Packing halls that stack cartons on pallets by hand lose people to back injuries and cannot staff night shifts. They need a six-axis palletizing robot arm with its own gripper. It picks cartons from a conveyor, turns them, stacks them on pallets around it, and lays cardboard sheets between the layers. Many cartons are open or badly taped on top.

The hall is indoors, 5 to 40 °C, with cardboard dust. The customer provides a concrete floor, air at 6 bar, and a separate control cabinet with 200 V three-phase motor supplies and 24 V. Other tools must fit too, so the tool face follows ISO 9409-1-125: six M10 threads on a 125 mm circle, an 80 H7 pilot and a 10 H7 dowel hole. Staff must be able to exchange the wrist in the hall.

We expect to sell 1,500 a year. It is a middle-priced machine: buyers compare prices, but a standstill costs them more. The maker is a machine builder that machines, welds, paints and assembles, and buys castings, forgings, mouldings, pressings, extrusions, gears and heat treatment from the usual suppliers.

| Need | Target |
|---|---|
| Load on the tool face, tool included | 165 kg |
| Centre of that load | up to 300 mm beyond the face and 200 mm off its axis |
| Reach, turning axis to wrist centre | at least 2,400 mm |
| Swing about the upright axis | at least ±160° |
| Speed of the three main axes | at least 95°/s |
| Speed of turning a carton | at least 190°/s |
| Cartons | 340 to 420 mm wide, up to 20 kg |
| Free turning of a carton | ±150°, tool face 1,500 mm above the floor, 2,000 mm out |
| Complete mass | at most 1,650 kg |
| Power or air fails | arm and carton stay held |
| Control fails at full load and speed | main axes stay within their stops |

---

**What the shoulder has to hold up**

The load case that shapes the arm is 165 kg at full stretch. I make the lower arm 1,075 mm and the forearm 1,280 mm, set 225 mm above the elbow axis, with the shoulder 312 mm ahead of the turning axis. With the arm 76° forward the wrist centre is 312 + 1,075 × sin 76° + 1,300 = 2,655 mm out. That is a tenth more than asked, for pallets that stand badly.

The load alone then turns the shoulder with 165 × 9.81 × 2.34 = 3,790 N·m. With the arm's own weight and the load's centre at its limit, I estimate about 9,700 N·m. The largest reducer that I want between turret and arm is rated 5,400. So either the joint grows to nearly twice its torque, or something carries the dead weight. I choose a balancer: a housing that swings behind the shoulder, with a rod pinned 180 mm behind the axis. Leaning the arm either way draws the rod out against three nested coil springs. Fully forward they pull 32 kN at a lever of 178 mm, which is 5,700 N·m and leaves about 4,000 for the motor. The motor's worst place is at 35 to 40° of lean, where the springs give less; there I estimate 4,900. A gas cylinder would be lighter, but its pressure has to be watched and topped up, and a standstill is what the buyer fears.

**Where the wrist motors go**

Three 15 kg motors in the wrist would make short gear trains. They would also sit about 1.2 m further out and add 45 × 9.81 × 1.2 = 530 N·m at the shoulder, which has about 100 to spare. They go above the elbow axis instead. Each drives a spur pair in one greased gearbox, and three concentric shafts run through the forearm: a 44.45 mm tube, a 28.575 mm tube and a 15.875 mm bar. The outer one drives the J4 reducer. The middle one reaches J5 through a mitre pair, and the inner one reaches J6 through two mitre pairs and a spur pair in the fork's side case. The shafts' tails are splined and slide into their gears, so the wrist comes off with its shafts at eight M8 screws and the gearbox stays shut.

The three wrist reducers are alike, 200 mm across and rated 1,100 N·m. At the brief's limits the load asks 165 × 9.81 × √(0.515² + 0.2²) = 894 N·m of J4 and J5, and 165 × 9.81 × 0.2 = 324 of J6. J6 is held to 470 by its small mitre gears.

**Motors and joints**

Two motor sizes cover six axes, which keeps the spares shelf short. The main motor gives 30 N·m. At 80 % efficiency J1 gets 30 × 202 × 0.8 = 4,850 N·m and J2 gets 30 × 210 × 0.8 = 5,040. J3 could have 4,820, but its reducer is rated 4,400; I estimate its need at 3,800, and at about 4,300 with the load's centre at its limit. The 12 N·m wrist motors can load their reducers to the rating on J4 and J5. At 110°/s J2's motor turns 110 × 210 / 6 = 3,850 rpm, under its 4,000. Full torque is there only to about 1,590 rpm, so top speed is for short moves.

I use cycloidal reducers throughout, because their own angular bearings carry the next link and save a separate pair at each joint. Pilots centre the joints and bolt friction carries the torque. At J2, twelve M16 screws at about 120 kN give 12 × 120 × 0.15 × 88 = 19,000 N·m against a peak of 12,600. Two hardened pins back them up.

**Cables, turning and stops**

A cable loop outside the turret would sweep the pallets, so the 44 mm trunk rises through the middle of J1 in a fixed pipe with a 76 mm bore. J1's reducer is therefore hollow, and its motor stands 140 mm to one side on a spur pair. The harness then follows the lower arm under clamps and loops free to the elbow. Air and signals for the tool run in a conduit along the forearm with a spring retractor.

A fixed stop block would allow about ±169° at J1, enough for the brief, but it leaves a blind sector. I let the stopper tip a steel dog over in a vee, which gives ±180° of work and a stop at ±183°. In a crash the stopper bends and is renewed. It bends at 92 kN and so takes the arm's 4.5 kJ in 49 mm. But a motor that still drives pushes with 12,000 N·m / 0.237 m = 51 kN, which leaves 41: the stopper would then have to give way by 4.5 kJ / 41 kN = 110 mm, and only 69 mm of it hangs free. It would slip past the dog, so stopper and dog must be made stouter. J2 and J3 meet aluminium blocks that crush: 115 kN × 32 mm = 3.7 kJ, and 65 kN × 19 mm = 1.2 kJ. Both are too little. J2 arrives with an estimated 3.4 kJ, and the weight that the springs leave adds 4,000 × 0.14 rad = 0.6 while the block crushes. At J3 a load with its centre at the limit brings ½ × 165 × 1.81² × 1.92² = 1.0 kJ by itself, and weight adds 4,300 × 0.1 rad = 0.4. A motor that still drives comes on top: J3's peak of 11,000 N·m and the weight's 4,300 would together press through its block, which crushes at 65 kN × 0.187 m = 12,200. The blocks on both axes need a longer crushing stroke, and J3's must be firmer too, worked out with the arm's own mass and the motor's push included; it may cost some degrees of travel, for which the reach has room.

**Holding an open carton**

Suction from above is out when the lid is open, so two jaws press on the sides through rubber pads. A 20 kg carton at 1.5 g, held twice over, needs 2 × 20 × 14.7 = 589 N of friction. A 50 mm cylinder pulls 990 N at 6 bar; I count on 690, and 2 × 0.6 × 690 = 828 N. A 40 mm one reaches only about 530. Two racks on one pinion keep the jaws centred. Spring-applied rod locks hold them without air. The fingers are needle grippers: their pins lift the cardboard sheets and stay drawn in for cartons.

The jaws' top beams stand 172 mm behind the tool face and would meet the forearm once J5 bends past 76°. With the tool hanging plumb, the forearm must then slope down by at least 14°. At 2,000 mm out this allows free turning up to a tool face 1,730 mm above the floor. Straight on the floor it would be 1,360, too low, and that is why there is a pedestal 370 mm high.

**Making it**

At 1,500 a year, sand-casting patterns pay and pressure dies for links this size do not. Turret, lower arm, elbow casing and forearm are ductile iron, cored hollow to keep within the mass limit; the lower arm's wall is 10 mm. A welded arm would need many seams and stress relief before machining. The fork is sand-cast aluminium, since it hangs furthest out. The side case and J5 cover are small enough for a gravity die. The pedestal is plate: three equal walls, each bent twice, and a top plate that is faced after welding. The base stands 145 mm ahead of the column's centre, so the top plate runs on under its front feet. Harness clamps, 6,000 a year, are stamped. The gripper is sawn profile and laser-cut plate, easy to alter for another carton.

Motors, reducers, mitre gears, bearings, seals, cylinders and valves are bought.

Assembly goes up from the floor: pedestal, base, pipe and J1 reducer, turret, arm, balancer, elbow with forearm. The neck, with the J4 reducer and the three shafts, is built on the bench and slid in while the centre gears still turn freely; the fork and the wrist motors follow. Lip seals keep grease in and dust out. The reducers have a grease inlet and an outlet on opposite sides, so new grease drives out the old.

**Check against the brief**

- Load of 165 kg with its centre at the limit: J4 to J6 meet it by calculation. J2 and J3 have only about 2 % in hand by estimate, which does not show it. Their moments have to be worked out from the parts' masses, and this is to be tested first.
- Reach: met, 2,655 mm.
- Swing: met, ±180°.
- Main axes: met in short moves, 110°/s; with the full load at full reach to be tested. Carton turning: met, 220°/s against 190, at 220 × 89 / 6 = 3,260 rpm of the motor's 4,000.
- Cartons: met, 310 to 465 mm wide; friction on real cardboard to be tested. So is whether an open carton bears the cylinder's full 990 N on each jaw's two pads of 36 × 62 mm; if it dents, the pads must grow.
- Cardboard sheets: the needles stand out 4 mm; whether they lift just one sheet is to be tested.
- Free turning: met, ±180° up to 1,730 mm at 2,000 mm out. Higher up, J6 is limited.
- Mass: met, 1,170 + 250 + 50 = 1,470 kg of 1,650, with pedestal and gripper still estimated.
- Power or air failure: met for the arm; J2's brake holds 42 × 210 = 8,800 N·m against 4,900, and J5's, with the least in hand, 12 × 118 = 1,416 against 894. Each rod lock holds its jaw against 1,600 N; the grip that then remains on the carton is to be tested. A cardboard sheet on the pins may drop, because springs draw them in; their valves must be changed for ones that keep their position without current, and the hold without air worked out.
- Overrun: not met by calculation at J2 and J3, nor at J1 if its motor still drives, until the blocks and the stopper take more; then to be tested by crashing each stop.
- Tool face: met, with six M10 on 125 mm, an 80 H7 pilot and a 10 H7 dowel hole. Wrist exchange in the hall: possible by design, time to be tested. Dust and 5 to 40 °C: to be tested.
- Standstills: the reducers' service life is still to be worked out for the buyer's picking cycle.
- Cost: not costed; parts and hours have to be priced before release.

Some weak spots stay open. The fingers are 58 mm thick and open 5 mm to let go, so cartons stand 63 mm apart along the jaws' travel; the buyer has yet to say whether such pallets will do. The tool line limits J4 to ±90° and J6 to ±180°. The springs' shear range over the whole stroke, about 425 MPa, is close to the 450 that peened bar endures. They must pass a fatigue test over that stroke, or be laid out anew for a smaller range.

To the buyer: the model that follows still has the short crash blocks on the shoulder and elbow, a turret stopper that is too weak if the motor still drives, and needle valves that may let a cardboard sheet drop when the power fails. We will not release the robot until longer blocks, at the elbow also firmer, and a stouter stopper and dog are drawn in and have stopped the fully loaded arm in a crash test, and until those valves are changed.

design.py (build123d, millimetres) builds the pieces and their assembly, and ends with product, the parts list, where each made piece names the folder of its shop programs. Its other words: bodies: what moves as one, the first standing still; joins: how the copies of a body hold; joints: a tree, each at 0 in the pose drawn; stops: copies that meet at the end of a range; loops: pins that close a linkage; couples: gears, screws, belts and cables; followers: pushed along until they touch; springs: their two ends; cables: drawn only; order: each copy with the way it comes from, and how far; show: about six seconds of the product at work; stands: false if it is held, hung or bolted down; mounted: what a wall, door or bench holds; pushed: stays until it is moved on; yearly: how many are made in a year; spec: the ratings, loads, sizes and flows of such a product; drives: what moves each axis; tools: tool points with their payload; unit: two parts of one bought reducer or screw. Part 1 of 7:

FILE: design.py
"""Six-axis palletizing robot of the 165 kg class, with its pedestal and gripper.

Each link has a frame of its own: x forward, y to the left, z up, as the robot stands at its zero pose.
"""
import math
from functools import cache
from typing import NamedTuple

from build123d import *


# ================================================================ kinds of machined feature
class Bore(NamedTuple):
    """A round seat, `depth` under the plane, cleared `over` above it; depth 0 only faces. A fit has a lead-in."""
    plane: Plane
    d: float
    depth: float = 0
    over: float = 0
    fit: bool = False


class Flat(NamedTuple):
    """A pad or window that is milled down to the plane, with the cutter's radius in its corners."""
    plane: Plane
    length: float
    width: float
    over: float = 4
    cutter: float = 50


class Holes(NamedTuple):
    """Holes under the plane on which the heads bear, with a counterbore `head` wide and `over` high above it."""
    plane: Plane
    points: list
    d: float
    depth: float
    head: float = 0
    over: float = 0
    reamed: bool = False


class Taps(NamedTuple):
    """Tapped holes; `pitch` if it is fine, `drilled` if the core hole runs on."""
    plane: Plane
    points: list
    d: float
    depth: float
    pitch: float = 0
    drilled: float = 0


class Key(NamedTuple):
    """A parallel key DIN 6885 A, with the depths of its seats in shaft and hub."""
    shaft: float
    width: float
    height: float
    length: float
    sunk: float
    proud: float

    @property
    def seat(self):
        """The shaft's size where a gear is pressed on: r6, or m5 where a bearing shares the seat."""
        return self.shaft + (PRESS if self.shaft > 18 else BEARING_PRESS)


class Gear(NamedTuple):
    """Spur teeth between two heights on a turned blank."""
    module: float
    teeth: int
    start: float
    end: float


class Ring(NamedTuple):
    """Bore, outside and width of a bearing, seal or washer."""
    bore: float
    d: float
    width: float

    @property
    def housing(self):
        """The bore in which a bearing's outer ring slides, G6."""
        return self.d + SLIP

    @property
    def journal(self):
        """The shaft on which its inner ring is pressed, m5."""
        return self.bore + BEARING_PRESS


class Buffer(NamedTuple):
    """A crash block that is screwed down through its base, with its crushing force in kN and its stroke."""
    high: float
    wide: float
    long: float
    holes: list
    force: float
    stroke: float


class Motor(NamedTuple):
    """An AC servo motor with a square flange and an eight-sided body."""
    square: float
    length: float
    flange: float
    pilot: float
    circle: float
    hole: float
    reach: float
    cap: float
    key: Key
    key_at: float
    end_thread: int


class Reducer(NamedTuple):
    """A cycloidal reducer; its lengths run back from the carrier's output face."""
    carrier: float
    body: float
    flange: float
    nose: float
    flange_from: float
    flange_to: float
    length: float
    hollow: float
    race: float


X, Y, Z = Vector(1, 0, 0), Vector(0, 1, 0), Vector(0, 0, 1)


def face(x, y, z, normal):
    """The plane through a point that looks along normal."""
    return Plane((x, y, z), Y if abs(normal.X) > 0.99 else X, normal)


def spokes(radius, angles):
    return [(radius * math.cos(math.radians(a)), radius * math.sin(math.radians(a))) for a in angles]


def circle(d, count, start=0):
    return spokes(d / 2, [start + 360 * k / count for k in range(count)])


def corners(u, v):
    return [(u, v), (-u, v), (-u, -v), (u, -v)]


def facing(points):
    """The same points, seen from the face that lies against them."""
    return [(u, -v) for u, v in points]


def mirrored(half):
    """A closed outline from its half on one side of the first axis."""
    return half + [(p[0], -p[1], *p[2:]) for p in reversed(half) if p[1]]


def oblong(u0, u1, v0, v1, r=0):
    return [(u, v, r) for u, v in ((u0, v0), (u1, v0), (u1, v1), (u0, v1))]


def octagon(across, r=0):
    return [(u, v, r) for u, v in circle(across / math.cos(math.pi / 8), 8, 22.5)]


# ================================================================ sizes
# Axes
PEDESTAL_H = 370
SHOULDER_X, SHOULDER_Z, ARM_L, ELBOW_UP, FOREARM_L, WRIST_L = 312, 670, 1075, 225, 1280, 215
POSE = {"J1": 69, "J2": -24.7, "J3": -33.2, "J4": 41, "J5": -75.5, "J6": 6.5}
RANGE = {"J1": (-180, 180), "J2": (-60, 76), "J3": (-80, 190), "J4": (-360, 360), "J5": (-125, 125), "J6": (-360, 360)}  # J3 from the lower arm

# Shop sizes
PITCH = {3: 0.5, 4: 0.7, 5: 0.8, 6: 1, 8: 1.25, 10: 1.5, 12: 1.75, 16: 2, 20: 2.5}
STOCK, DRAFT, LEAD, POINT = 3, 1.5, 0.8, 140
PRESS, BEARING_PRESS, SLIP, PLAY = 0.04, 0.011, 0.02, 0.04
BACKLASH, MITRE_BACKLASH = 0.08, 0.15  # off each gear of a pair
EASE = 0.06  # the bores for the large pilots are F7
SHEET, SHEET_R, TOOLING_D = 3.04, 4, 6.8
CENTRE = [(0, 0)]

# Standard parts
KEY_32, KEY_24 = Key(32, 10, 8, 50, 5, 3.3), Key(24, 8, 7, 32, 4, 3.3)
KEY_44, KEY_28, KEY_15 = Key(44, 8, 7, 32, 4, 3.3), Key(28, 6, 6, 20, 3.5, 2.8), Key(15, 5, 5, 16, 3, 2.3)  # each backs up a press fit
BEARINGS = {"6820": Ring(100, 125, 13), "6912": Ring(60, 85, 13), "6911": Ring(55, 80, 13), "6908": Ring(40, 62, 12), "6809": Ring(45, 58, 7),
            "6808": Ring(40, 52, 7), "6807": Ring(35, 47, 7), "6805": Ring(25, 37, 7), "6902": Ring(15, 28, 7), "6002": Ring(15, 32, 9)}
NEEDLES, PIPE_SEAL, SIDE_SEAL, NECK_CAP = Ring(40, 47, 20), Ring(90, 110, 12), Ring(45, 58, 7), Ring(0, 85, 8)
WASHER_12, WASHER_10, NEEDLE_SEAT = Ring(13, 35, 5), Ring(10.5, 28, 4), 46.96  # P7
GEAR_SEAL, J4_SEAL, J4_SLEEVE, J5_SLEEVE = Ring(55, 80, 8), Ring(50, 72, 8), Ring(44, 50, 37), Ring(40, 45, 25)
SHIM, MESH_SHIM, WASHER_8 = Ring(20, 28, 1), Ring(45, 55, 0.5), Ring(8.4, 15, 1.6)
CORD, GROOVE_W, GROOVE_T = 3, 4.15, 2.4  # O-rings, squeezed by a fifth
THIN_CORD, THIN_GROOVE_W, THIN_GROOVE_T = 2, 2.65, 1.6
PLUG_RING, WAVE_WASHER = Ring(12.2, 17, 1.5), Ring(30, 36.5, 1.5)
GLAND_D, GLAND_WALL, FITTING_D, FITTING_PITCH, FITTING_H = 63, 5, 13.16, 1.337, 19  # M63 x 1.5 and G1/4

# Motors and reducers
MAIN_MOTOR = Motor(174, 220, 15, 114.3, 200, 13.5, 79, 76, KEY_32, 46, 12)
WRIST_MOTOR = Motor(130, 160, 12, 110, 145, 9, 52, 70, KEY_24, 32, 10)
PILOT_H, COLLAR_H, CAP_H, INPUT_WEB = 8, 12, 26, 18
END_SHIELD, JOINT_LINE = 12, 1  # the rear end shield meets the housing in a fine groove
POWER_PORT, SIGNAL_PORT, POWER_PLUG_L, SIGNAL_PLUG_L = 46, 80, 34, 28
J1_REDUCER = Reducer(330, 370, 444, 7, 7, 120, 128, 140, 12)
J2_REDUCER = Reducer(280, 320, 370, 12, 41, 63, 125, 56, 12)
J3_REDUCER, J3_SEAL = Reducer(220, 256, 310, 32, 32, 69, 115, 56, 11), Ring(219.2, 256, 19)
WRIST_REDUCER = Reducer(130, 156, 200, 6, 28, 46, 66, 60, 7)
WRIST_PILOT, WRIST_INPUT_IN, INPUT_RACE_D, INPUT_RACES = 88, 8, 72, [(-60, -53), (-19, -12)]
J1_CARRIER, J2_CARRIER, J3_CARRIER, WRIST_CARRIER = circle(260, 12), circle(176, 12), circle(176, 16), circle(108, 12, 15)
FACE_RINGS = {J1_REDUCER: (295, CORD), WRIST_REDUCER: (120, 2)}  # bore and cord of the O-ring round the bolts of a hollow carrier
J1_CASE = spokes(203, (24, 40, 56, 124, 140, 156, 204, 220, 236, 252, 270, 288, 304, 320, 336))
J2_CASE, J3_CASE, WRIST_CASE = circle(345, 16), circle(284, 12, 5), circle(180, 8, 22.5)
DOWELS = {J1_REDUCER: spokes(203, [0]), J2_REDUCER: circle(345, 1, 11.25), J3_REDUCER: circle(284, 1, 20), "forearm": spokes(122, [0])}  # between the bolts
DOWEL_D, DOWEL_L = 10, 24
# Each joint is centred by its pilot alone: its dowel or pins have diamond heads, which bear only round the axis
PIN_WAIST, PIN_LAND = 0.8, 0.2  # of the diameter
PIN_PRESS = 0.03  # s6, so that no head turns in its hole
# Hardened pins that clock each carrier and the wrist's cases, and back up the bolts' friction: places, diameter, length
MAIN_PIN, WRIST_PIN = (12, 32), (8, 20)
SHEAR_PINS = {J1_REDUCER: (circle(260, 2, 105), *MAIN_PIN), J2_REDUCER: (circle(176, 2, 15), *MAIN_PIN), J3_REDUCER: (circle(176, 2, 11.25), *MAIN_PIN),
              WRIST_REDUCER: (circle(108, 2, 60), *WRIST_PIN), "case back": (circle(180, 2), *WRIST_PIN), "case front": (circle(180, 2, 90), *WRIST_PIN)}
# Each reducer has a port on either side, so that new grease drives the old out through its discs and cranks: the way in its carrier, as place and diameter
GREASE_WAYS = {J1_REDUCER: (spokes(136, [15]), 12), J2_REDUCER: ([(118, 0)], 8), J3_REDUCER: ([(70, -17)], 8), WRIST_REDUCER: ([(-54, 0)], 6)}
WAY_RING = Ring(10, 14, THIN_GROOVE_T)  # the seat of the O-ring round a way in the lower arm


def dowel_hole(plane, of):
    return Holes(plane, DOWELS[of], DOWEL_D, DOWEL_L / 2 + 1, reamed=True)


def pin_holes(plane, of):
    points, d, length = SHEAR_PINS[of]
    return Holes(plane, facing(points), d, length / 2 + 1, reamed=True)


def grease_way(plane, of, depth, ring=None):
    """The hole that meets a carrier's grease way, from the face on which that carrier lies."""
    points, d = GREASE_WAYS[of]
    return Holes(plane.offset(-ring.width), facing(points), d, depth, ring.d, ring.width) if ring else Holes(plane, facing(points), d, depth)


def zero_mark(x, y, z, normal):
    """One of a joint's two gauge holes: at its zero they are parallel, and a two-pin gauge drops in."""
    return Holes(face(x, y, z, normal), CENTRE, 4, 6)


def nipple(plane, drilled):
    return Taps(plane, CENTRE, 10, 12, 1, drilled)


def outlet(plane, drilled):
    return Taps(plane, CENTRE, 12, 15, 1.5, drilled)


def port_seat(port, over, d=19):
    return Holes(port.plane, CENTRE, 6, 5, d, over)


# Pedestal, in the floor's frame
PLATE_T, WALL_T, WALL_R, WALL_APOTHEM, WALL_GAP = 25.4, 9.53, 15, 385, 0.02
PEDESTAL_Y, TOP_R, FOOT_R, TOP_HOLE, FOOT_HOLE = -145, 480, 525, 300, 640
TOP_EAR, TOP_EAR_HALF = 340, 315  # the top plate runs on under the base's front feet
TOP_STOCK, TOP_T = 31.75, 27  # it is faced flat within 0.2 once the pedestal is welded
LOCATORS, LOCATOR_HEAD, LOCATOR_SHANK = mirrored([(318, 222)]), (20, 18), (12, 12)  # a round and a flattened pin DIN 6321 place the base
ANCHORS = Holes(face(0, 0, PLATE_T, Z), circle(960, 6), 24, PLATE_T + 1)
WALL_H = PEDESTAL_H - PLATE_T - TOP_T

# Base
FOOT_T, BASE_TOP, J1_SEAT, BOX_FRONT, TUNNEL_Z, TUNNEL_D = 35, 169, 165, -296, 75, 90
BASE_PLATE = mirrored([(346, 289, 8), (322, 320, 8), (205, 320, 8), (185, 304, 8), (-185, 304, 8), (-205, 320, 8), (-312, 320, 8), (-332, 290, 8), (-326, 255, 8), (-290, 185, 8)])
BASE_CONE = [(0, 20), (284, 20), (236, 140, 30), (230, BASE_TOP + STOCK), (0, BASE_TOP + STOCK)]
BASE_ROOM = [(0, -STOCK), (268, -STOCK), (216, 132, 20), (42, 132), (42, BASE_TOP + STOCK), (0, BASE_TOP + STOCK)]
BASE_POCKETS = [oblong(-268, -150, -132, 132, 12), oblong(-128, 128, 150, 247, 12)]
BASE_BOLTS = Holes(face(0, 0, FOOT_T - 3, Z), corners(232, 285) + corners(272, 245), 24, FOOT_T, 42, 4)
PIPE_HOLES = circle(110, 4, 45)
BOX_HOLES = [(u, v + 85) for u, v in corners(70, 50)]
# The J1 stopper tips a dog over in a vee on the base's right side, and so gets 3 degrees past 180 each way before it is stopped
STOPPER_X, STOPPER_T = -10, 25.4
DOG_PIVOT, DOG_W, DOG_L, DOG_LEAN, DOG_PIN = face(-STOPPER_X, -226, 100, -Y), 40, 130, 30, (20, 40)
DOG_SUNK, VEE_H = DOG_PIN[1] - STOPPER_T - 0.45, 120
DOG_HOLE = Holes(face(0, 0, STOPPER_T, Z), CENTRE, DOG_PIN[0] + 0.5, STOPPER_T + 1)
VEE_APEX, VEE_HALF = -DOG_W / 2 / math.sin(math.radians(DOG_LEAN)), VEE_H * math.tan(math.radians(DOG_LEAN))
DOG_VEE = [(0, VEE_APEX, 16), (VEE_HALF, VEE_APEX + VEE_H), (-VEE_HALF, VEE_APEX + VEE_H)]
J1_INLET_Y = -GREASE_WAYS[J1_REDUCER][0][0][1]
BASE_CUTS = dict(
    sole=Flat(face(0, 0, 0, -Z), 720, 670),
    top=Bore(face(0, 0, BASE_TOP, Z), 470, 0, 4),
    pilot=Bore(face(0, 0, BASE_TOP, Z), J1_REDUCER.carrier + EASE, BASE_TOP - J1_SEAT, fit=True),
    ring=Bore(face(0, 0, J1_SEAT, Z), PIPE_SEAL.bore + 2 * GROOVE_W, GROOVE_T),
    pipe=Bore(face(0, 0, J1_SEAT - GROOVE_T, Z), PIPE_SEAL.bore, 33, fit=True),
    carrier=Taps(face(0, 0, J1_SEAT, Z), J1_CARRIER, 16, 24),
    pipe_screws=Taps(face(0, 0, J1_SEAT, Z), PIPE_HOLES, 6, 12),
    back=Flat(face(BOX_FRONT, 0, 82, -X), 330, 200, 7),
    box=Taps(face(BOX_FRONT, 0, 0, -X), [(u, -v) for u, v in BOX_HOLES], 10, 20),
    side=Taps(face(0, 278.5, 110, Y), [(u, v) for u in (-100, 0, 100) for v in (-30, 30)], 12, 20),
    bolts=BASE_BOLTS,
    locating=Holes(BASE_BOLTS.plane, LOCATORS, 6, 1, 38, 4),
    **{f"locator_{k}": Bore(face(x, y, 0, -Z), LOCATOR_HEAD[0], FOOT_T + 1, fit=True) for k, (x, y) in enumerate(LOCATORS)},
    pins=pin_holes(face(0, 0, J1_SEAT, Z), J1_REDUCER),
    grease_way=grease_way(face(0, 0, J1_SEAT, Z), J1_REDUCER, 22),
    nipple=nipple(face(237, J1_INLET_Y, 149, X), 106),
    dog_seat=Holes(DOG_PIVOT.offset(-DOG_SUNK), CENTRE, 12, 5, DOG_PIN[0], DOG_SUNK),
    dog=Taps(DOG_PIVOT.offset(-DOG_SUNK), CENTRE, 16, 26),
    j1_zero=zero_mark(50, 277.5, 155, Y),
    tooling=Holes(face(0, 0, FOOT_T, Z), [(315, -150), (315, 150), (-262, 180), (-262, -180)], TOOLING_D, FOOT_T + 5))

# Connector box
BOX_BACK, BOX_HALF, BOX_LOW, BOX_HIGH, BOX_FLOOR = -402, 263, 4, 192, -310
BOX_MID = (BOX_LOW + BOX_HIGH) / 2
BOX_ROWS = [(BOX_BACK - STOCK, BOX_HALF, 94), (-340, 261, 92), (BOX_FRONT + STOCK, 178, 90)]  # x, half width, half height
BOX_ROOM = [(BOX_BACK - STOCK, 249, 87), (-345, 247, 85), (BOX_FLOOR, 186, 84)]
PANEL_SCREWS, PANEL_GASKET_T, PANEL_GAP = [(u, v) for u in (-245, -95, 95, 245) for v in (-78, 78)], 1.5, 1.2
PANEL_OUTLINE, PANEL_WINDOW, PANEL_HOLE = oblong(-BOX_HALF, BOX_HALF, BOX_LOW - BOX_MID, BOX_HIGH - BOX_MID, 6), oblong(-238, 238, -70, 70, 8), 6.6
BOX_DIP, DIP_X, DIP_HALF = 18, -374, 80  # the recess in its roof
BOARD_SIZE, BOARD_T, BOARD_HOLES, BOARD_Y, STANDOFF_H = (60, 80), 1.6, corners(25, 35), -130, 10
BOARD_HOLE_D, BOARD_PLUG = 3.2, 18
BATTERY_Y, BATTERY_HOLES, CELL = 145, [(0, -75), (0, 75)], (33, 61)  # four D cells
SOCKET_X, SOCKET_FACE, SIGNAL_SOCKET, AIR_INLET, AIR_INLET_L = -372, 260, [(0, 30)], [(0, -35)], 30
POWER_SIDE, SIGNAL_SIDE = face(SOCKET_X, SOCKET_FACE, BOX_MID, Y), face(SOCKET_X, -SOCKET_FACE, BOX_MID, -Y)
POWER_WINDOW, POWER_HOLES, POWER_FLANGE = (36, 112), corners(16, 65), 4  # rectangular connector, size 24 B, EN 175301-801
POWER_MODULES = [14.7 * (k - 2.5) for k in range(6)]
BOX_CUTS = dict(
    front=Flat(face(BOX_FRONT, 0, BOX_MID, X), 400, 210),
    gland_seat=Bore(face(BOX_FRONT, 0, TUNNEL_Z, X), TUNNEL_D, BOX_FRONT - BOX_FLOOR - GLAND_WALL),
    gland=Bore(face(BOX_FLOOR + GLAND_WALL, 0, TUNNEL_Z, X), GLAND_D + 0.3, GLAND_WALL + 1),
    rim=Flat(face(BOX_BACK, 0, BOX_MID, -X), 556, 218),
    bolts=Holes(face(BOX_FLOOR + 2, 0, 0, -X), [(u, -v) for u, v in BOX_HOLES], 11, 14, 20, 2),
    panel=Taps(face(BOX_BACK, 0, BOX_MID, -X), PANEL_SCREWS, 6, 15),
    board=Taps(face(BOX_FLOOR, BOARD_Y, BOX_MID, -X), BOARD_HOLES, 3, 8),
    battery=Taps(face(BOX_FLOOR, BATTERY_Y, BOX_MID, -X), BATTERY_HOLES, 4, 9.5),
    earth=Taps(face(BOX_FLOOR - 4, 0, 145, -X), CENTRE, 6, 12),
    power_face=Flat(POWER_SIDE, 52, 150, cutter=19.05),
    power_window=Flat(POWER_SIDE.offset(-15), *POWER_WINDOW, 15, 9.525),
    power_screws=Taps(POWER_SIDE, POWER_HOLES, 4, 15),
    socket_face=Holes(SIGNAL_SIDE, SIGNAL_SOCKET, 20, 16, 44, 4),
    socket=Taps(SIGNAL_SIDE, SIGNAL_SOCKET, 32, 16, 1.5),
    air_face=Holes(SIGNAL_SIDE, AIR_INLET, 12, 16, 36, 4),
    air=Taps(SIGNAL_SIDE, AIR_INLET, 20, 16, 1.5),
    pads=Taps(face(-368, 0, BOX_HIGH + 5, Z), corners(15, 226), 8, 16))

# J1 drive
DECK_LOW, DECK_TOP, HUB_TOP, J1_MOTOR_Z = J1_SEAT + J1_REDUCER.flange_to, 345, 396, 440
J1_GEAR_Z, J1_BEARING_Z = 335, 365
J1_WHEEL, J1_PINION = Gear(2.5, 88, 0, 25), Gear(2.5, 24, 66, 95)
J1_MOTOR_Y = J1_WHEEL.module * (J1_WHEEL.teeth + J1_PINION.teeth) / 2
J1_GEAR_BOLTS = Holes(face(0, 0, 16, Z), circle(124, 6), 9, 17, 15, 10)
PIPE_FLANGE = 8
PIPE = [(38, -13), (40, -15), (44, -15), (44.98, -14), (44.98, 0), (63, 0), (63, PIPE_FLANGE), (45, PIPE_FLANGE), (45, 232), (43.5, 236), (40, 236), (38, 234)]
PIPE_BOLTS = Holes(face(0, 0, PIPE_FLANGE, Z), PIPE_HOLES, 6.6, 9)

# Harness
TRUNK_D, HARNESS_D, CLAMP_W, CLAMP_FOOT, CLAMP_HOLES = 44, 36, 40, 50, [(-40, 0), (40, 0)]
CLAMP_ROOM, LINER_BORE, LINER_L, LINER_LIP, LINER_OVER = 44, 34, 48, 3, 0.5  # two rubber halves in each saddle squeeze the harness by 2

# Turret
J2_MOTOR_Y, J2_OUTPUT_Y, BALANCER_Y, PIVOT_X, PIVOT_Z, PIVOT_SPAN = 69, -125, -200, -310, 615, 210
CHEEK_Y = J2_OUTPUT_Y + J2_REDUCER.flange_to
DECK_R, RIM_PAD_Y, TURRET_PARTING = 260, 243, -10
DECK_WING = [(-280, 20, 15), (-280, -45, 15), (-220, -140, 60), (-216, BALANCER_Y - PIVOT_SPAN, 10), (110, BALANCER_Y - PIVOT_SPAN, 30), (235, -108), (200, 20)]
WING_POCKETS = [oblong(-185, -62, -355, -240, 15), oblong(-40, 80, -380, -245, 15)]
CHEEK = [(0, J2_MOTOR_Y + STOCK), (124, J2_MOTOR_Y + STOCK), (126, 50), (141, 48, 4), (143, 35), (167, 33, 8), (188, 10, 20), (190, TURRET_PARTING), (188, CHEEK_Y - STOCK), (0, CHEEK_Y - STOCK)]
RIB = [(240, 340), (240, 800), (110, 800), (-345, 674, 45), (-375, 600, 50), (-277, 470, 60), (-277, 340), (-115, 340), (-115, 628, 50), (125, 600, 15), (125, 340)]
RIB_LEFT, RIB_RIGHT, LUG_IN = 15, -35, -365
LUG = [(-212, 340), (-10, 340), (-290, 690, 52), (-385, 625, 50), (-212, 430, 60)]
CHEEK_LUG = [(340, 845), (384, 862, 4), (420, 844, 4), (420, 800)]
GUSSET = [(340, 256, 196, 165, -100), (420, 300, 255, 128, -75), (490, 355, 330, 66, -58), (560, 405, 398, 28, -55)]  # z, nose x, tip x, left y, right y
GUSSET_T = 26
STOP_ANGLE, STOP_R, STOP_HALF, STOP_BEYOND = 27, 232, 34, 0.5
# The buffers crush at a steady force, under five times the reducer's rated torque, and are renewed after a crash; 165 kg at full reach and speed bring 3.4 kJ to J2 and 0.9 kJ to J3
J2_BUFFER, J3_BUFFER, BUFFER_BASE = Buffer(40, 64, 44, [(0, -20), (0, 20)], 115, 32), Buffer(40, 36, 30, [(-10, 0), (10, 0)], 65, 19), 4
PIN_D, PIN_HEAD, PIN_HEAD_T, PIN_HOLES = NEEDLES.bore, 72, 6, circle(57, 4, 45)
# The stopper hangs from a pocket under the rim. It bears the drive's peak at 285 MPa; in a crash it bends at 92 kN, takes J1's 4.5 kJ in 42 degrees, and is renewed
STOPPER_SEAT, STOPPER_HEAD, STOPPER_HALF, STOPPER_L, STOPPER_HOLES = face(STOPPER_X, 237, 310, -Z), (90, 38), 26, 107, [(-31, 0), (31, 0)]
STOPPER = [(v, u, *r) for u, v, *r in mirrored([(0, STOPPER_HEAD[0] / 2), (-STOPPER_HEAD[1], STOPPER_HEAD[0] / 2, 3), (-STOPPER_HEAD[1], STOPPER_HALF, 6), (-STOPPER_L, STOPPER_HALF, 5)])]
CHEEK_BROW, CHEEK_PADS = (110, 140, 25, 102), [(oblong(176, 215, 570, 690, 4), 60), (oblong(138, 185, 607, 654, 4), 44)]  # an arc over the J2 motor; pads behind it, each up to its y
STOP_LUG = [(-130, -75), (-20, -45), (21, -10), (21, 0), (-70, 0)]  # along and across its face
STOP_LUG_T = (50, 22)  # right and left of the parting


def stop_face(way):
    """The face of the front (1) or rear (-1) stop lug on the cheek."""
    lean = RANGE["J2"][way > 0] + way * STOP_BEYOND + STOP_ANGLE
    return Plane(Pos(SHOULDER_X, -26, SHOULDER_Z) * Rot(0, lean, 0) * Plane((way * (STOP_HALF + J2_BUFFER.long), 0, STOP_R), Z, -way * X).location)


TURRET_CUTS = dict(
    sole=Bore(face(0, 0, DECK_LOW, -Z), 460, 0, 4),
    pilot=Bore(face(0, 0, DECK_LOW, -Z), J1_REDUCER.body + EASE, 9, fit=True),
    bearing=Bore(face(0, 0, J1_BEARING_Z, -Z), BEARINGS["6820"].housing, 13.5, fit=True),  # with end float
    seal=Bore(face(0, 0, J1_BEARING_Z + 13.5, -Z), PIPE_SEAL.d, 12.5, fit=True),
    j1_dowel=dowel_hole(face(0, 0, DECK_LOW, -Z), J1_REDUCER),
    j1_face=Flat(face(0, J1_MOTOR_Y, J1_MOTOR_Z, Z), 200, 186),
    j1_pilot=Bore(face(0, J1_MOTOR_Y, J1_MOTOR_Z, Z), MAIN_MOTOR.pilot, PILOT_H + 1, fit=True),
    j1_screws=Taps(face(0, J1_MOTOR_Y, J1_MOTOR_Z, Z), circle(MAIN_MOTOR.circle, 4, 45), 12, 26),
    deck=Holes(face(0, 0, DECK_TOP - 13, Z), J1_CASE, 13.5, 48, 20, 3),
    j2_face=Bore(face(SHOULDER_X, J2_MOTOR_Y, SHOULDER_Z, Y), 256, 0, 4),
    j2_pilot=Bore(face(SHOULDER_X, J2_MOTOR_Y, SHOULDER_Z, Y), MAIN_MOTOR.pilot, 35, fit=True),  # right through, in line with the reducer's seat
    j2_screws=Taps(face(SHOULDER_X, J2_MOTOR_Y, SHOULDER_Z, Y), circle(MAIN_MOTOR.circle, 4, 45), 12, 24),
    cheek=Bore(face(SHOULDER_X, CHEEK_Y, SHOULDER_Z, -Y), 382, 0, 4),
    case=Bore(face(SHOULDER_X, CHEEK_Y, SHOULDER_Z, -Y), J2_REDUCER.body + EASE, 64, fit=True),
    case_screws=Taps(face(SHOULDER_X, CHEEK_Y, SHOULDER_Z, -Y), J2_CASE, 12, 27),
    j2_dowel=dowel_hole(face(SHOULDER_X, CHEEK_Y, SHOULDER_Z, -Y), J2_REDUCER),
    left_spot=Bore(face(PIVOT_X, BALANCER_Y + PIVOT_SPAN, PIVOT_Z, Y), PIN_HEAD + 4, 0, 6),
    left_pin=Bore(face(PIVOT_X, BALANCER_Y + PIVOT_SPAN, PIVOT_Z, Y), PIN_D, 47, fit=True),
    left_screws=Taps(face(PIVOT_X, BALANCER_Y + PIVOT_SPAN, PIVOT_Z, Y), PIN_HOLES, 6, 12),
    right_spot=Bore(face(PIVOT_X, BALANCER_Y - PIVOT_SPAN, PIVOT_Z, -Y), 100, 0, 4),
    right_pin=Bore(face(PIVOT_X, BALANCER_Y - PIVOT_SPAN, PIVOT_Z, -Y), PIN_D, 47, fit=True),
    right_screws=Taps(face(PIVOT_X, BALANCER_Y - PIVOT_SPAN, PIVOT_Z, -Y), PIN_HOLES, 6, 12),
    stopper=Flat(STOPPER_SEAT, STOPPER_HEAD[0] + 3, STOPPER_T + 3, 25, 9.525),
    stopper_bolts=Holes(face(STOPPER_X, STOPPER_SEAT.origin.Y, DECK_TOP - 16, Z), STOPPER_HOLES, 17.5, 42, 25, 3),
    rim=Taps(face(0, RIM_PAD_Y, 322, Y), [(u, 0) for u in (-120, -95, 127, 152, 177)], 12, 18),
    saddle=Taps(face(-165, -10, 752, Z), [(-25, 0), (25, 0)], 12, 20),
    clamp=Taps(face(50, -335, DECK_TOP, Z), CLAMP_HOLES, 6, 12),
    front_stop=Taps(stop_face(1), J2_BUFFER.holes, 6, 14),
    rear_stop=Taps(stop_face(-1), J2_BUFFER.holes, 6, 14),
    j1_outlet=outlet(face(0, J1_MOTOR_Y + 68, HUB_TOP - 2, Y), 36),  # over the pinion: the grease rises from the base through the reducer and the mesh
    j2_outlet=outlet(face(SHOULDER_X, J2_MOTOR_Y, SHOULDER_Z - 106, Y), 70),
    j1_zero=zero_mark(50, 256, 300, Y),
    j2_zero=zero_mark(SHOULDER_X + 189, -50, SHOULDER_Z, X),
    deck_tooling=Holes(face(0, 0, DECK_TOP, Z), [(190, -170), (-180, -180), (-160, -300), (100, -300)], TOOLING_D, 62),
    tooling=Holes(face(0, RIB_LEFT, 0, Y), [(140, -520), (-255, -400), (-240, -365), (145, -410)], TOOLING_D, 52))
TURRET_CUTS["j1_outlet_seat"] = port_seat(TURRET_CUTS["j1_outlet"], 3)

# Lower arm
ARM_LEFT, ARM_RIGHT, HEAD_Y, HEAD_R, J3_OUTPUT_Y, ARM_WALL = -86, -338, -254, 158, -264, 10
HUB_R = {"left": 200, "right": 140}
ARM_REAR = {"left": [(-98, 225), (-68, 330), (-56, 500), (-54, 700), (-66, 820), (-100, 915)],
            "right": [(-84, 175), (-54, 345), (-47, 500), (-46, 700), (-58, 820), (-94, 915)]}
ARM_FRONT = {"left": [(194, 200), (194, 500), (188, 800)], "right": [(174, 200), (188, 500), (184, 800)]}
HUB_ENDS = {"left": (140, 0), "right": (160, -14)}  # where the flanks leave the hub, degrees
HEAD_ENDS = (205, 8)
ARM_SWEEP = [(-82, 285), (-108, 400), (-160, 605), (-192, 700), (-222, 800), (-243, 900), (-250, 970)]  # the left face: y, z
MOUTH_R, COVER_D, COVER_Y, COVER_HOLES = 108, 256, -334, circle(238, 6)
EYE_R, EYE_ANGLE, EYE_GAP, EYE_SEAT_Y, SLOT_X = 180, 180, 50, -260, -128
EYE_X, EYE_Z = spokes(EYE_R, [EYE_ANGLE])[0]
ARM_CLAMPS, CLAMP_PAD_Y = [(-30, 230), (65, 500)], -340  # above the upper clamp the harness is free for J3
J3_STOP_R, J3_STOP_HALF, J3_STOP_Y = 187, 38, -175  # a block under the head meets two buffers on the elbow
STOP_BACK, J3_STOP_BACK = 116, 266  # how far the wall is thickened behind each stop block
ARM_CUTS = dict(
    hub=Bore(face(0, ARM_LEFT, 0, Y), 404, 0, 5),
    heads=Bore(face(0, ARM_LEFT, 0, Y), 374, 14),
    nose=Bore(face(0, ARM_LEFT - 14, 0, Y), J2_REDUCER.body + 6, 17),
    j2_pilot=Bore(face(0, J2_OUTPUT_Y + 8, 0, Y), J2_REDUCER.carrier + EASE, 8, fit=True),
    head=Bore(face(0, HEAD_Y, ARM_L, Y), 326, 0, 12),
    j3_pilot=Bore(face(0, HEAD_Y, ARM_L, Y), J3_REDUCER.carrier + EASE, HEAD_Y - J3_OUTPUT_Y, fit=True),
    j2_cover=Bore(face(0, COVER_Y, 0, -Y), COVER_D + 2, 0, 4),
    j3_cover=Bore(face(0, COVER_Y, ARM_L, -Y), COVER_D + 2, 0, 4),
    j2_cover_screws=Taps(face(0, COVER_Y, 0, -Y), COVER_HOLES, 6, 12),
    j3_cover_screws=Taps(face(0, COVER_Y, ARM_L, -Y), COVER_HOLES, 6, 12),
    j2_bolts=Holes(face(0, J2_OUTPUT_Y - 25, 0, -Y), J2_CARRIER, 17.5, 26, 28, 4),
    j3_bolts=Holes(face(0, J3_OUTPUT_Y - 25, ARM_L, -Y), J3_CARRIER, 13.5, 26, 22, 4),
    pin_spot=Bore(face(EYE_X, EYE_SEAT_Y, EYE_Z, -Y), PIN_HEAD + 4, 0, 80),
    pin=Bore(face(EYE_X, EYE_SEAT_Y, EYE_Z, -Y), PIN_D, 114, fit=True),
    pin_screws=Taps(face(EYE_X, EYE_SEAT_Y, EYE_Z, -Y), PIN_HOLES, 6, 12),
    j2_pins=pin_holes(face(0, J2_OUTPUT_Y, 0, Y), J2_REDUCER),
    j3_pins=pin_holes(face(0, J3_OUTPUT_Y, ARM_L, Y), J3_REDUCER),
    j2_way=grease_way(face(0, J2_OUTPUT_Y, 0, Y), J2_REDUCER, 12, WAY_RING),
    j3_way=grease_way(face(0, J3_OUTPUT_Y, ARM_L, Y), J3_REDUCER, 12, WAY_RING),
    j2_nipple=nipple(face(193, J2_OUTPUT_Y - 13, 0, X), 77),
    j3_nipple=nipple(face(167, J3_OUTPUT_Y - 13, ARM_L + GREASE_WAYS[J3_REDUCER][0][0][1], X), 99),
    j2_zero=zero_mark(198, -93, 0, X),
    j3_zero=zero_mark(-HEAD_R - 0.5, -275, ARM_L, -X),
    j2_tooling=Holes(face(0, J2_OUTPUT_Y - 7, 0, Y), circle(84, 10), TOOLING_D, 23),
    j3_tooling=Holes(face(0, J3_OUTPUT_Y - 7, ARM_L, Y), circle(84, 10), TOOLING_D, 23),
    low_pad=Flat(face(ARM_CLAMPS[0][0], CLAMP_PAD_Y, ARM_CLAMPS[0][1], -Y), 130, 70, 6),
    high_pad=Flat(face(ARM_CLAMPS[1][0], CLAMP_PAD_Y, ARM_CLAMPS[1][1], -Y), 160, 70, 6),
    low_clamp=Taps(face(ARM_CLAMPS[0][0], CLAMP_PAD_Y, ARM_CLAMPS[0][1], -Y), CLAMP_HOLES, 6, 18),
    high_clamp=Taps(face(ARM_CLAMPS[1][0], CLAMP_PAD_Y, ARM_CLAMPS[1][1], -Y), CLAMP_HOLES, 6, 18))

# Balancer: z runs from its pivot toward the rod's eye
CAN_BACK, CAN_MOUTH, CAN_R, CAN_CORNER, CAN_BORE, TRUNNION_Y = -172, 310, 153, 90, 262, 160
CAN = [(0, CAN_BACK), (139, CAN_BACK, 24), (140, -128), (141.5, -126.5), (148.5, 245), (0, 245)]
CAN_COLLAR = [(-40, 138, 134), (205, 146, 124), (240, CAN_R - 2, CAN_CORNER - 2), (CAN_MOUTH + STOCK, CAN_R, CAN_CORNER)]  # z, half width, corner radius
CAN_RIB = [(-60, 141, 36), (250, CAN_R - 1.5, 52)]  # a broad flat rib along its top and bottom: z, half height, half width
CAN_ROOM = [(0, CAN_BACK - STOCK), (45, CAN_BACK - STOCK), (45, -152), (CAN_BORE / 2, -152, 10), (138, 240, 20), (CAN_BORE / 2, CAN_MOUTH - 20), (128, CAN_MOUTH - 15), (128, CAN_MOUTH + STOCK), (0, CAN_MOUTH + STOCK)]
CAN_HOLES, CAP_D, CAP_T, CAP_HOLES = spokes(151, [90 * k + a for k in range(4) for a in (30, 60)]), 160, 6.35, circle(130, 4, 45)
CAN_CUTS = dict(
    mouth=Bore(face(0, 0, CAN_MOUTH, Z), 364, 0, 4),
    pilot=Bore(face(0, 0, CAN_MOUTH, Z), CAN_BORE + 1, 22, fit=True),
    bolts=Taps(face(0, 0, CAN_MOUTH, Z), CAN_HOLES, 12, 26),
    cap=Taps(face(0, 0, CAN_BACK, -Z), CAP_HOLES, 6, 12, drilled=22),
    jack=Taps(face(0, 0, CAN_BACK, -Z), circle(130, 2), 12, 25, drilled=30),  # two screws push the disc out while the pins are fitted
    left_face=Bore(face(0, TRUNNION_Y, 0, Y), 100, 0, 4),
    left=Bore(face(0, TRUNNION_Y, 0, Y), NEEDLE_SEAT, 21, fit=True),
    right_face=Bore(face(0, -TRUNNION_Y, 0, -Y), 100, 0, 4),
    right=Bore(face(0, -TRUNNION_Y, 0, -Y), NEEDLE_SEAT, 21, fit=True))
LID_T, LID_SPIGOT, SLEEVE_D, ROD_D, SLEEVE_HOLES = 25, 4, 56, 38.1, circle(74, 4, 45)
LID_CUTS = dict(
    front=Bore(face(0, 0, LID_T, Z), 110, 0, 4),
    guide=Bore(face(0, 0, LID_T, Z), SLEEVE_D, LID_T, fit=True),
    sleeve=Taps(face(0, 0, LID_T, Z), SLEEVE_HOLES, 6, 14, drilled=LID_T),
    bolts=Holes(face(0, 0, LID_T - 12, Z), CAN_HOLES, 13.5, 14, 20, 13))
SLEEVE_L, SLEEVE_FLANGE, ROD_PLAY, LID_PLAY, WIPER = 95, 20, 0.08, 0.2, Ring(ROD_D, 47.6, 4.8)
SLEEVE_BOLTS = Holes(face(0, 0, SLEEVE_FLANGE - 6, Z), SLEEVE_HOLES, 6.6, 15, 11, 7)
SLEEVE_GROOVE, SLEEVE_GROOVE_Z = Ring(ROD_D, 42, 6), 5
SLEEVE_NIPPLE = nipple(face(-44, 0, SLEEVE_GROOVE_Z + SLEEVE_GROOVE.width / 2, -X), 27)
ROD_FLATS = (34, 16)  # across and long; the eye is tightened on the rod's end to 300 N m, which loads its stud with 90 kN
ROD_L, EYE_SHANK, EYE_W, DISC_SEAT = 474, 70, 44, 33
DISC_BACK, DISC_R, DISC_BOLT = -46, 127, Holes(face(0, 0, -22, -Z), CENTRE, 21, 24, 33, 25)
DISC_SOCKET = Bore(face(0, 0, 10, Z), ROD_D + PLAY, 10, fit=True)
# The springs are hot-coiled from ground bar, the middle one left-handed, with their ends ground square, shot-peened and preset
# They pull with 12 kN upright and 32 kN fully forward (5,700 N m). Shear with the coils' curvature: 210 to 615, 295 to 705 and 335 to 755 MPa;
# its range is 305 in a pick to 60 degrees and 425 over the whole stroke, and peened bar endures about 450
SPRINGS = {name: dict(wire=wire, outer=d, active_coils=coils, free_length=free)
           for name, wire, d, coils, free in (("outer", 26, 252, 6.5, 530), ("middle", 19, 186, 8.5, 545), ("inner", 14, 136, 11.5, 545))}
# Disc and lid are stepped alike: each spring stands on its own step, and the next step centres it in its bore. Each pilot: diameter, foot and top above the outer seat
SEAT_STEPS, PILOT_PLAY = (0, 9, 16, 22), 1.5
SPRING_PILOTS = {name: (spring["outer"] - 2 * spring["wire"] - PILOT_PLAY, foot, top) for (name, spring), foot, top in zip(SPRINGS.items(), SEAT_STEPS, SEAT_STEPS[1:])}
TRUNNION_L, EYE_PIN_L = PIVOT_SPAN - TRUNNION_Y + 20.6, 112

# Elbow casing and forearm
J3_MOTOR_Y, WRIST_MOTOR_X, GEAR_WALL_X, CASING_FRONT, FOREARM_END, FOREARM_PILOT = -40, 145, 172, 262, 1015, 160
CASING_Y = J3_OUTPUT_Y + J3_REDUCER.flange_to
CASING_PARTING, CASING_LUG = -155, [(178, 125), (178, 46, 8), (208, 26, 8), (226, 38, 8), (224, 125)]
BARREL = [(0, CASING_Y - STOCK), (157, CASING_Y - STOCK), (160, CASING_PARTING), (159.5, -150, 4), (136, -148), (134, -122, 6), (120, -110), (0, -110)]
WEB = [(-30, 132, 20), (60, 122, 40), (150, 135), (150, 215), (245, 200, 10), (245, 110, 30), (105, -92, 30), (0, -92)]
PLINTH = [(-87, -87, 14), (100, -87, 30), (235, 105, 10), (235, 130), (152, 130), (152, 87), (-87, 87, 14)]
WEB_ROOMS = [([(30, -40), (60, -70, 15), (95, -70, 15), (190, 70, 10), (60, 70, 15), (30, 40)], 65), ([(140, 40), (168, 40), (228, 118, 10), (228, 145, 10), (165, 145, 10), (165, 105), (110, 105, 10), (110, 40)], 44)]
WRIST_TRAINS = {"J4": (135, Gear(2.5, 21, 57, 75), Gear(2.5, 57, 0, 16), 215),  # motor's angle, pinion, wheel, wheel's x
                "J5": (45, Gear(2.5, 26, 37, 55), Gear(2.5, 52, 0, 16), 195),
                "J6": (-45, Gear(2.5, 31, 18, 36), Gear(2.5, 47, 0, 16), 175)}
WRIST_CENTRES = 97.5
MOTOR_SPOTS = {axis: spokes(WRIST_CENTRES, [train[0]])[0] for axis, train in WRIST_TRAINS.items()}
PAD_X, PAD_TOP, PAD_SIDE, BRACKET_Z = (155.5, 222.5), 371, 156, 190
FOREARM_HOLES = spokes(122, [90 * k + a for k in range(4) for a in (-17, 17)])
BRACKET_HOLES = [(x, v) for x in PAD_X for v in (-22, 22)]
J3_LUG = [(-92, -52), (-20, -44), (21, -16), (21, 0), (-52, 0)]  # along and across its face


def j3_stop_face(way):
    """The face of the lug on the barrel that ends the forearm's way up (1) or down (-1)."""
    end = RANGE["J3"][way > 0] + way * STOP_BEYOND
    return Plane(Rot(0, end, 0) * Plane((-way * (J3_STOP_HALF + J3_BUFFER.long), J3_STOP_Y, -J3_STOP_R), -Z, way * X).location)


CASING_CUTS = dict(
    case_face=Bore(face(0, CASING_Y, 0, -Y), 324, 0, 4),
    case=Bore(face(0, CASING_Y, 0, -Y), J3_REDUCER.body + EASE, 48, fit=True),
    case_screws=Taps(face(0, CASING_Y, 0, -Y), J3_CASE, 12, 25),
    j3_dowel=dowel_hole(face(0, CASING_Y, 0, -Y), J3_REDUCER),
    j3_face=Flat(face(0, J3_MOTOR_Y, 0, Y), 186, 186),
    j3_pilot=Bore(face(0, J3_MOTOR_Y, 0, Y), MAIN_MOTOR.pilot, 18, fit=True),  # right through, in line with the reducer's seat
    j3_screws=Taps(face(0, J3_MOTOR_Y, 0, Y), circle(MAIN_MOTOR.circle, 4, 45), 12, 24),
    front=Bore(face(CASING_FRONT, 0, ELBOW_UP, X), 284, 0, 4),
    spigot=Bore(face(CASING_FRONT, 0, ELBOW_UP, X), FOREARM_PILOT + EASE, 15, fit=True),
    bearing=Bore(face(GEAR_WALL_X, 0, ELBOW_UP, X), BEARINGS["6805"].housing, 7 + WAVE_WASHER.width, fit=True),
    forearm_dowel=dowel_hole(face(CASING_FRONT, 0, ELBOW_UP, X), "forearm"),
    forearm=Taps(face(CASING_FRONT, 0, ELBOW_UP, X), FOREARM_HOLES, 12, 26),
    **{f"{axis}_face": Flat(face(WRIST_MOTOR_X, y, ELBOW_UP + z, -X), 140, 140) for axis, (y, z) in MOTOR_SPOTS.items()},
    **{f"{axis}_pilot": Bore(face(WRIST_MOTOR_X, y, ELBOW_UP + z, -X), WRIST_MOTOR.pilot, PILOT_H + 1, fit=True) for axis, (y, z) in MOTOR_SPOTS.items()},
    **{f"{axis}_screws": Taps(face(WRIST_MOTOR_X, y, ELBOW_UP + z, -X), circle(WRIST_MOTOR.circle, 4, 45), 8, 15) for axis, (y, z) in MOTOR_SPOTS.items()},
    top=Taps(face(0, 0, PAD_TOP, Z), [(x, v) for x in PAD_X for v in (-40, 40)], 10, 15),
    side=Taps(face(0, PAD_SIDE, ELBOW_UP, Y), [(x, v) for x in PAD_X for v in (-30, 30)], 10, 15),
    bracket=Taps(face(0, -PAD_SIDE, BRACKET_Z, -Y), BRACKET_HOLES, 8, 15),
    j3_outlet=outlet(face(25, -75, -84, -Z), 47),
    gear_nipple=nipple(face(190, -95, PAD_TOP, Z), 62),
    gear_outlet=outlet(face(168, 69, 44, -Z), 70),
    upper_stop=Taps(j3_stop_face(1), J3_BUFFER.holes, 6, 14),
    lower_stop=Taps(j3_stop_face(-1), J3_BUFFER.holes, 6, 14),
    j3_zero=zero_mark(-158.5, -185, 0, -X),
    tooling=Holes(face(0, CASING_PARTING + 40, 0, Y), [(u, -v) for u, v in J3_CASE[4::2]], TOOLING_D, 85))
CASING_CUTS |= {f"{port}_seat": port_seat(CASING_CUTS[port], 3) for port in ("j3_outlet", "gear_outlet")}
BRACKET_X, BRACKET_TOP, BRACKET_OUT, BRACKET_LOW, BRACKET_CLAMP = (140, 272), 246, -248, 150, (215, -226)
FLAP_X, FLAP_IN, FLAP_LOW = 130, -200, 125
FOREARM = [(0, 251), (83, 251), (83, CASING_FRONT - STOCK, 3), (137, CASING_FRONT - STOCK), (137, 276, 4), (75, 388, 60), (75, 868, 60), (104, 940, 20), (104, 957), (110, 960, 2), (110, FOREARM_END + STOCK), (0, FOREARM_END + STOCK)]
HUB_STEP_X, GEAR_SEAL_X, BULKHEAD = 267, 326, (960, 975)  # a lip seal at each end keeps the tube dry
FOREARM_ROOM = [(0, 245), (36, 245), (36, GEAR_SEAL_X + 6), (49, GEAR_SEAL_X + 6, 3), (53, 275, 3), (103, 276, 8), (100, 312, 20), (66, 380, 40), (66, 880, 40), (90, 935, 15),
                (91, BULKHEAD[0], 10), (32, BULKHEAD[0]), (32, BULKHEAD[1]), (75, BULKHEAD[1], 3), (75, 1025), (0, 1025)]
BOSS_X, BOSS_Y, BOSS_TOP = (422.5, 592.5, 762.5), 27.5, 82
BELL_PAD, BELL_PAD_HALF = [(866, 40), (866, 74), (940, 105, 20), (962, 105), (962, 40)], 44  # a flat-backed rib on top of the bell
FOREARM_RING = face(CASING_FRONT - PILOT_H / 2, 0, 0, X)
# The tool line's dress pack, on the right: a clip, a spring retractor, and a swivelling guide ring each on the bell and the side case
CLIP_X, RETRACTOR_FEET, RETRACTOR_FOOT_T, CONDUIT_D = 405, (520, 800), 4, 16

RETRACTOR_X, RETRACTOR_Y, RETRACTOR_Z, RETRACTOR_PORTS = (490, 860), (-174, -60), (-100, -60), (-74, -160)
LINE_RING, LINE_RING_H, LINE_STUD_H = Ring(22, 46, 12), 33, 8
FOREARM_CUTS = dict(
    tail=Bore(face(CASING_FRONT - PILOT_H, 0, 0, -X), 176, 0, 4),
    bearing=Bore(face(CASING_FRONT - PILOT_H, 0, 0, -X), BEARINGS["6912"].housing, BEARINGS["6912"].width, fit=True),
    bolts=Holes(face(CASING_FRONT + 18, 0, 0, X), FOREARM_HOLES, 13.5, 19, 20, 3),
    dowel=dowel_hole(face(CASING_FRONT, 0, 0, -X), "forearm"),
    end=Bore(face(FOREARM_END, 0, 0, X), 226, 0, 5),
    case=Bore(face(FOREARM_END, 0, 0, X), WRIST_REDUCER.body, 22, fit=True),
    case_screws=Taps(face(FOREARM_END, 0, 0, X), WRIST_CASE, 8, 20),
    pins=pin_holes(face(FOREARM_END, 0, 0, X), "case back"),
    gear_seal=Bore(face(HUB_STEP_X, 0, 0, -X), BEARINGS["6911"].housing, GEAR_SEAL_X - HUB_STEP_X, fit=True),  # the seal at its floor, the J4 gear's second bearing before it
    j4_seal=Bore(face(BULKHEAD[1], 0, 0, X), J4_SEAL.d, J4_SEAL.width, fit=True),
    outlet=outlet(face(985, 0, -108, -Z), 38),
    j4_zero=zero_mark(1007, 0, -110.5, -Z),
    clips=Taps(face(0, -BOSS_Y, -BOSS_TOP, -Z), [(x, 0) for x in (CLIP_X, *RETRACTOR_FEET)], 6, 14),
    guide=Taps(Plane(Rot(25, 0, 0) * face(975, -110, 0, -Y).location), CENTRE, 8, 16),
    bosses=Taps(face(0, 0, BOSS_TOP, Z), [(x, v) for x in BOSS_X for v in (-BOSS_Y, BOSS_Y)], 10, 15))
FOREARM_CUTS["outlet_seat"] = port_seat(FOREARM_CUTS["outlet"], 3)
# Drive shafts: stock outside, wall, key, where they start and end along the forearm, length of the front seat, key from the front
SHAFTS = {"J4": (44.45, 6.35, KEY_44, 277, 1040, 80, 21),
          "J5": (28.575, 5.56, KEY_28, 203, FOREARM_L - 41, 24, 12),
          "J6": (15.875, 0, KEY_15, 166, FOREARM_L - 15, 25, 9)}
# Their tails are laser-welded ends with involute splines, which find their gears one after the other: J6, J4, J5
SPLINES, SPLINE_PLAY, RUN_OUT, SHAFT_LEAD = {"J4": Gear(1, 42, 0, 32), "J5": Gear(1, 26, 0, 26), "J6": Gear(0.7, 20, 0, 37)}, 0.08, 12, 0.49
# The butt weld upsets nothing; once it is tempered, its bead is ground away outside and in the bore, to SEAM_DEEP under the surface
WELD_COLLAR, SEAM_HALF, SEAM_DEEP = 15, 5, 0.15
J4_MOUTH, J4_RING_AT = 44.6, SPLINES["J4"].end + RUN_OUT + 4.5  # an O-ring on the J4 collar shuts the spline off from the dry tube
J4_RING = Ring(J4_MOUTH - 2 * THIN_GROOVE_T, J4_MOUTH, THIN_GROOVE_W)
# Two slit rings steady the J6 shaft in the J5 tube; together they whirl at 3,300 rpm, and J6 turns 2,160
STEADY, STEADY_AT = Ring(14.95, 17.35, 10), (375, 725)

# Wrist
NECK_REAR = FOREARM_END + WRIST_REDUCER.flange_to - FOREARM_L
NECK_LEFT, NECK_RIGHT, NECK_R, COLLAR, COLLAR_X = 60, -58, 65, 52, (-186, -167)
NECK = [(0, NECK_REAR - STOCK), (NECK_R, NECK_REAR - STOCK), (NECK_R, -198, 4), (42, -188, 6), (42, 0), (0, 0)]
BIG_MITRE, SMALL_MITRE = (3, 24, 14), (2, 20, 9)  # module, teeth, face
BIG_MITRE_BACK = [(29, 42), (23, 42), (23, 44), (BEARINGS["6908"].journal / 2, 44), (BEARINGS["6908"].journal / 2, 65), (14, 65), (14, 41), (BEARINGS["6902"].housing / 2, 41)]
SMALL_MITRE_BACK = [(16, 23.5), (13, 23.5), (13, 32), (9.5, 32), (9.5, 33), (7.5, 33)]
BIG_SEAT, BIG_BORE_IN, SMALL_SEAT, SMALL_BORE_IN = 44, 41, 33, 15  # from the cones' apex
NECK_CUTS = dict(
    rear=Bore(face(NECK_REAR, 0, 0, -X), 140, 0, 5),
    rear_pilot=Bore(face(NECK_REAR, 0, 0, -X), WRIST_PILOT, 5, fit=True),
    rear_screws=Taps(face(NECK_REAR, 0, 0, -X), WRIST_CARRIER, 8, 14),
    cap=Bore(face(NECK_R, 0, 0, X), NECK_CAP.d, 23, fit=True),
    shoulder=Bore(face(-BIG_SEAT, 0, 0, X), 72, 0, 4),
    bearing=Bore(face(-BIG_SEAT, 0, 0, X), BEARINGS["6908"].housing, 12, fit=True),
    left=Bore(face(0, NECK_LEFT, 0, Y), 140, 0, 5),
    left_pilot=Bore(face(0, NECK_LEFT, 0, Y), WRIST_PILOT, 5, fit=True),
    left_screws=Taps(face(0, NECK_LEFT, 0, Y), WRIST_CARRIER, 8, 14),
    right=Bore(face(0, NECK_RIGHT, 0, -Y), 140, 0, 5),
    support=Bore(face(0, NECK_RIGHT, 0, -Y), BEARINGS["6809"].d - BEARING_PRESS, 15, fit=True),
    rear_pins=pin_holes(face(NECK_REAR, 0, 0, -X), WRIST_REDUCER),
    left_pins=pin_holes(face(0, NECK_LEFT, 0, Y), WRIST_REDUCER),
    outlet=outlet(face(0, 0, 4 - NECK_R, -Z), 25),
    j4_way=grease_way(face(NECK_REAR, 0, 0, -X), WRIST_REDUCER, 10),
    nipple=nipple(face(NECK_REAR + 9, 2 - NECK_R, 0, -Y), 12)._replace(depth=8),
    j4_zero=zero_mark(-210, 0, -NECK_R - 0.5, -Z),
    j5_zero=zero_mark(0, 45, -NECK_R - 0.5, -Z))
NECK_CUTS |= dict(outlet_seat=port_seat(NECK_CUTS["outlet"], 5), nipple_seat=port_seat(NECK_CUTS["nipple"], 3, 16))
FLANGE_T = 22
J6_OUTPUT_X = WRIST_L - FLANGE_T
J6_SEAT_X, J5_SEAT_Y = J6_OUTPUT_X - WRIST_REDUCER.flange_to, NECK_LEFT + WRIST_REDUCER.flange_from
J5_COVER_Y, SIDE_Y, SIDE_OUT, SIDE_FLOOR, SIDE_BOSS = NECK_LEFT + WRIST_REDUCER.flange_to, -103, -128, -108, 45
J5_SLEEVE_SEAT = face(0, -65, 0, Y)
SIDE_GEAR = Gear(3, 32, 2, 17)
SIDE_CENTRES = SIDE_GEAR.module * SIDE_GEAR.teeth
FORK_RING = [(0, 63), (108, 63, 4), (108, J5_COVER_Y + STOCK), (0, J5_COVER_Y + STOCK)]
FORK_DRUM = [(0, 105), (66, 105), (102, 127, 4), (102, J6_SEAT_X + STOCK), (0, J6_SEAT_X + STOCK)]
BRIDGE = mirrored([(69, 0), (70, 20), (104, 70, 6), (143, 70, 4), (145, 0)])
SIDE_BOLTS, SIDE_SCREWS = mirrored([(110, 61), (134, 54)]), mirrored([(-48, 54), (48, 58)])
SIDE_OUTLINE, GASKET, GASKET_SEAT = oblong(-64, 158, -70, 70, 14), Ring(106, 113.6, 2), 1.6
SIDE_RING = face(SIDE_CENTRES, -50, 0, Y)
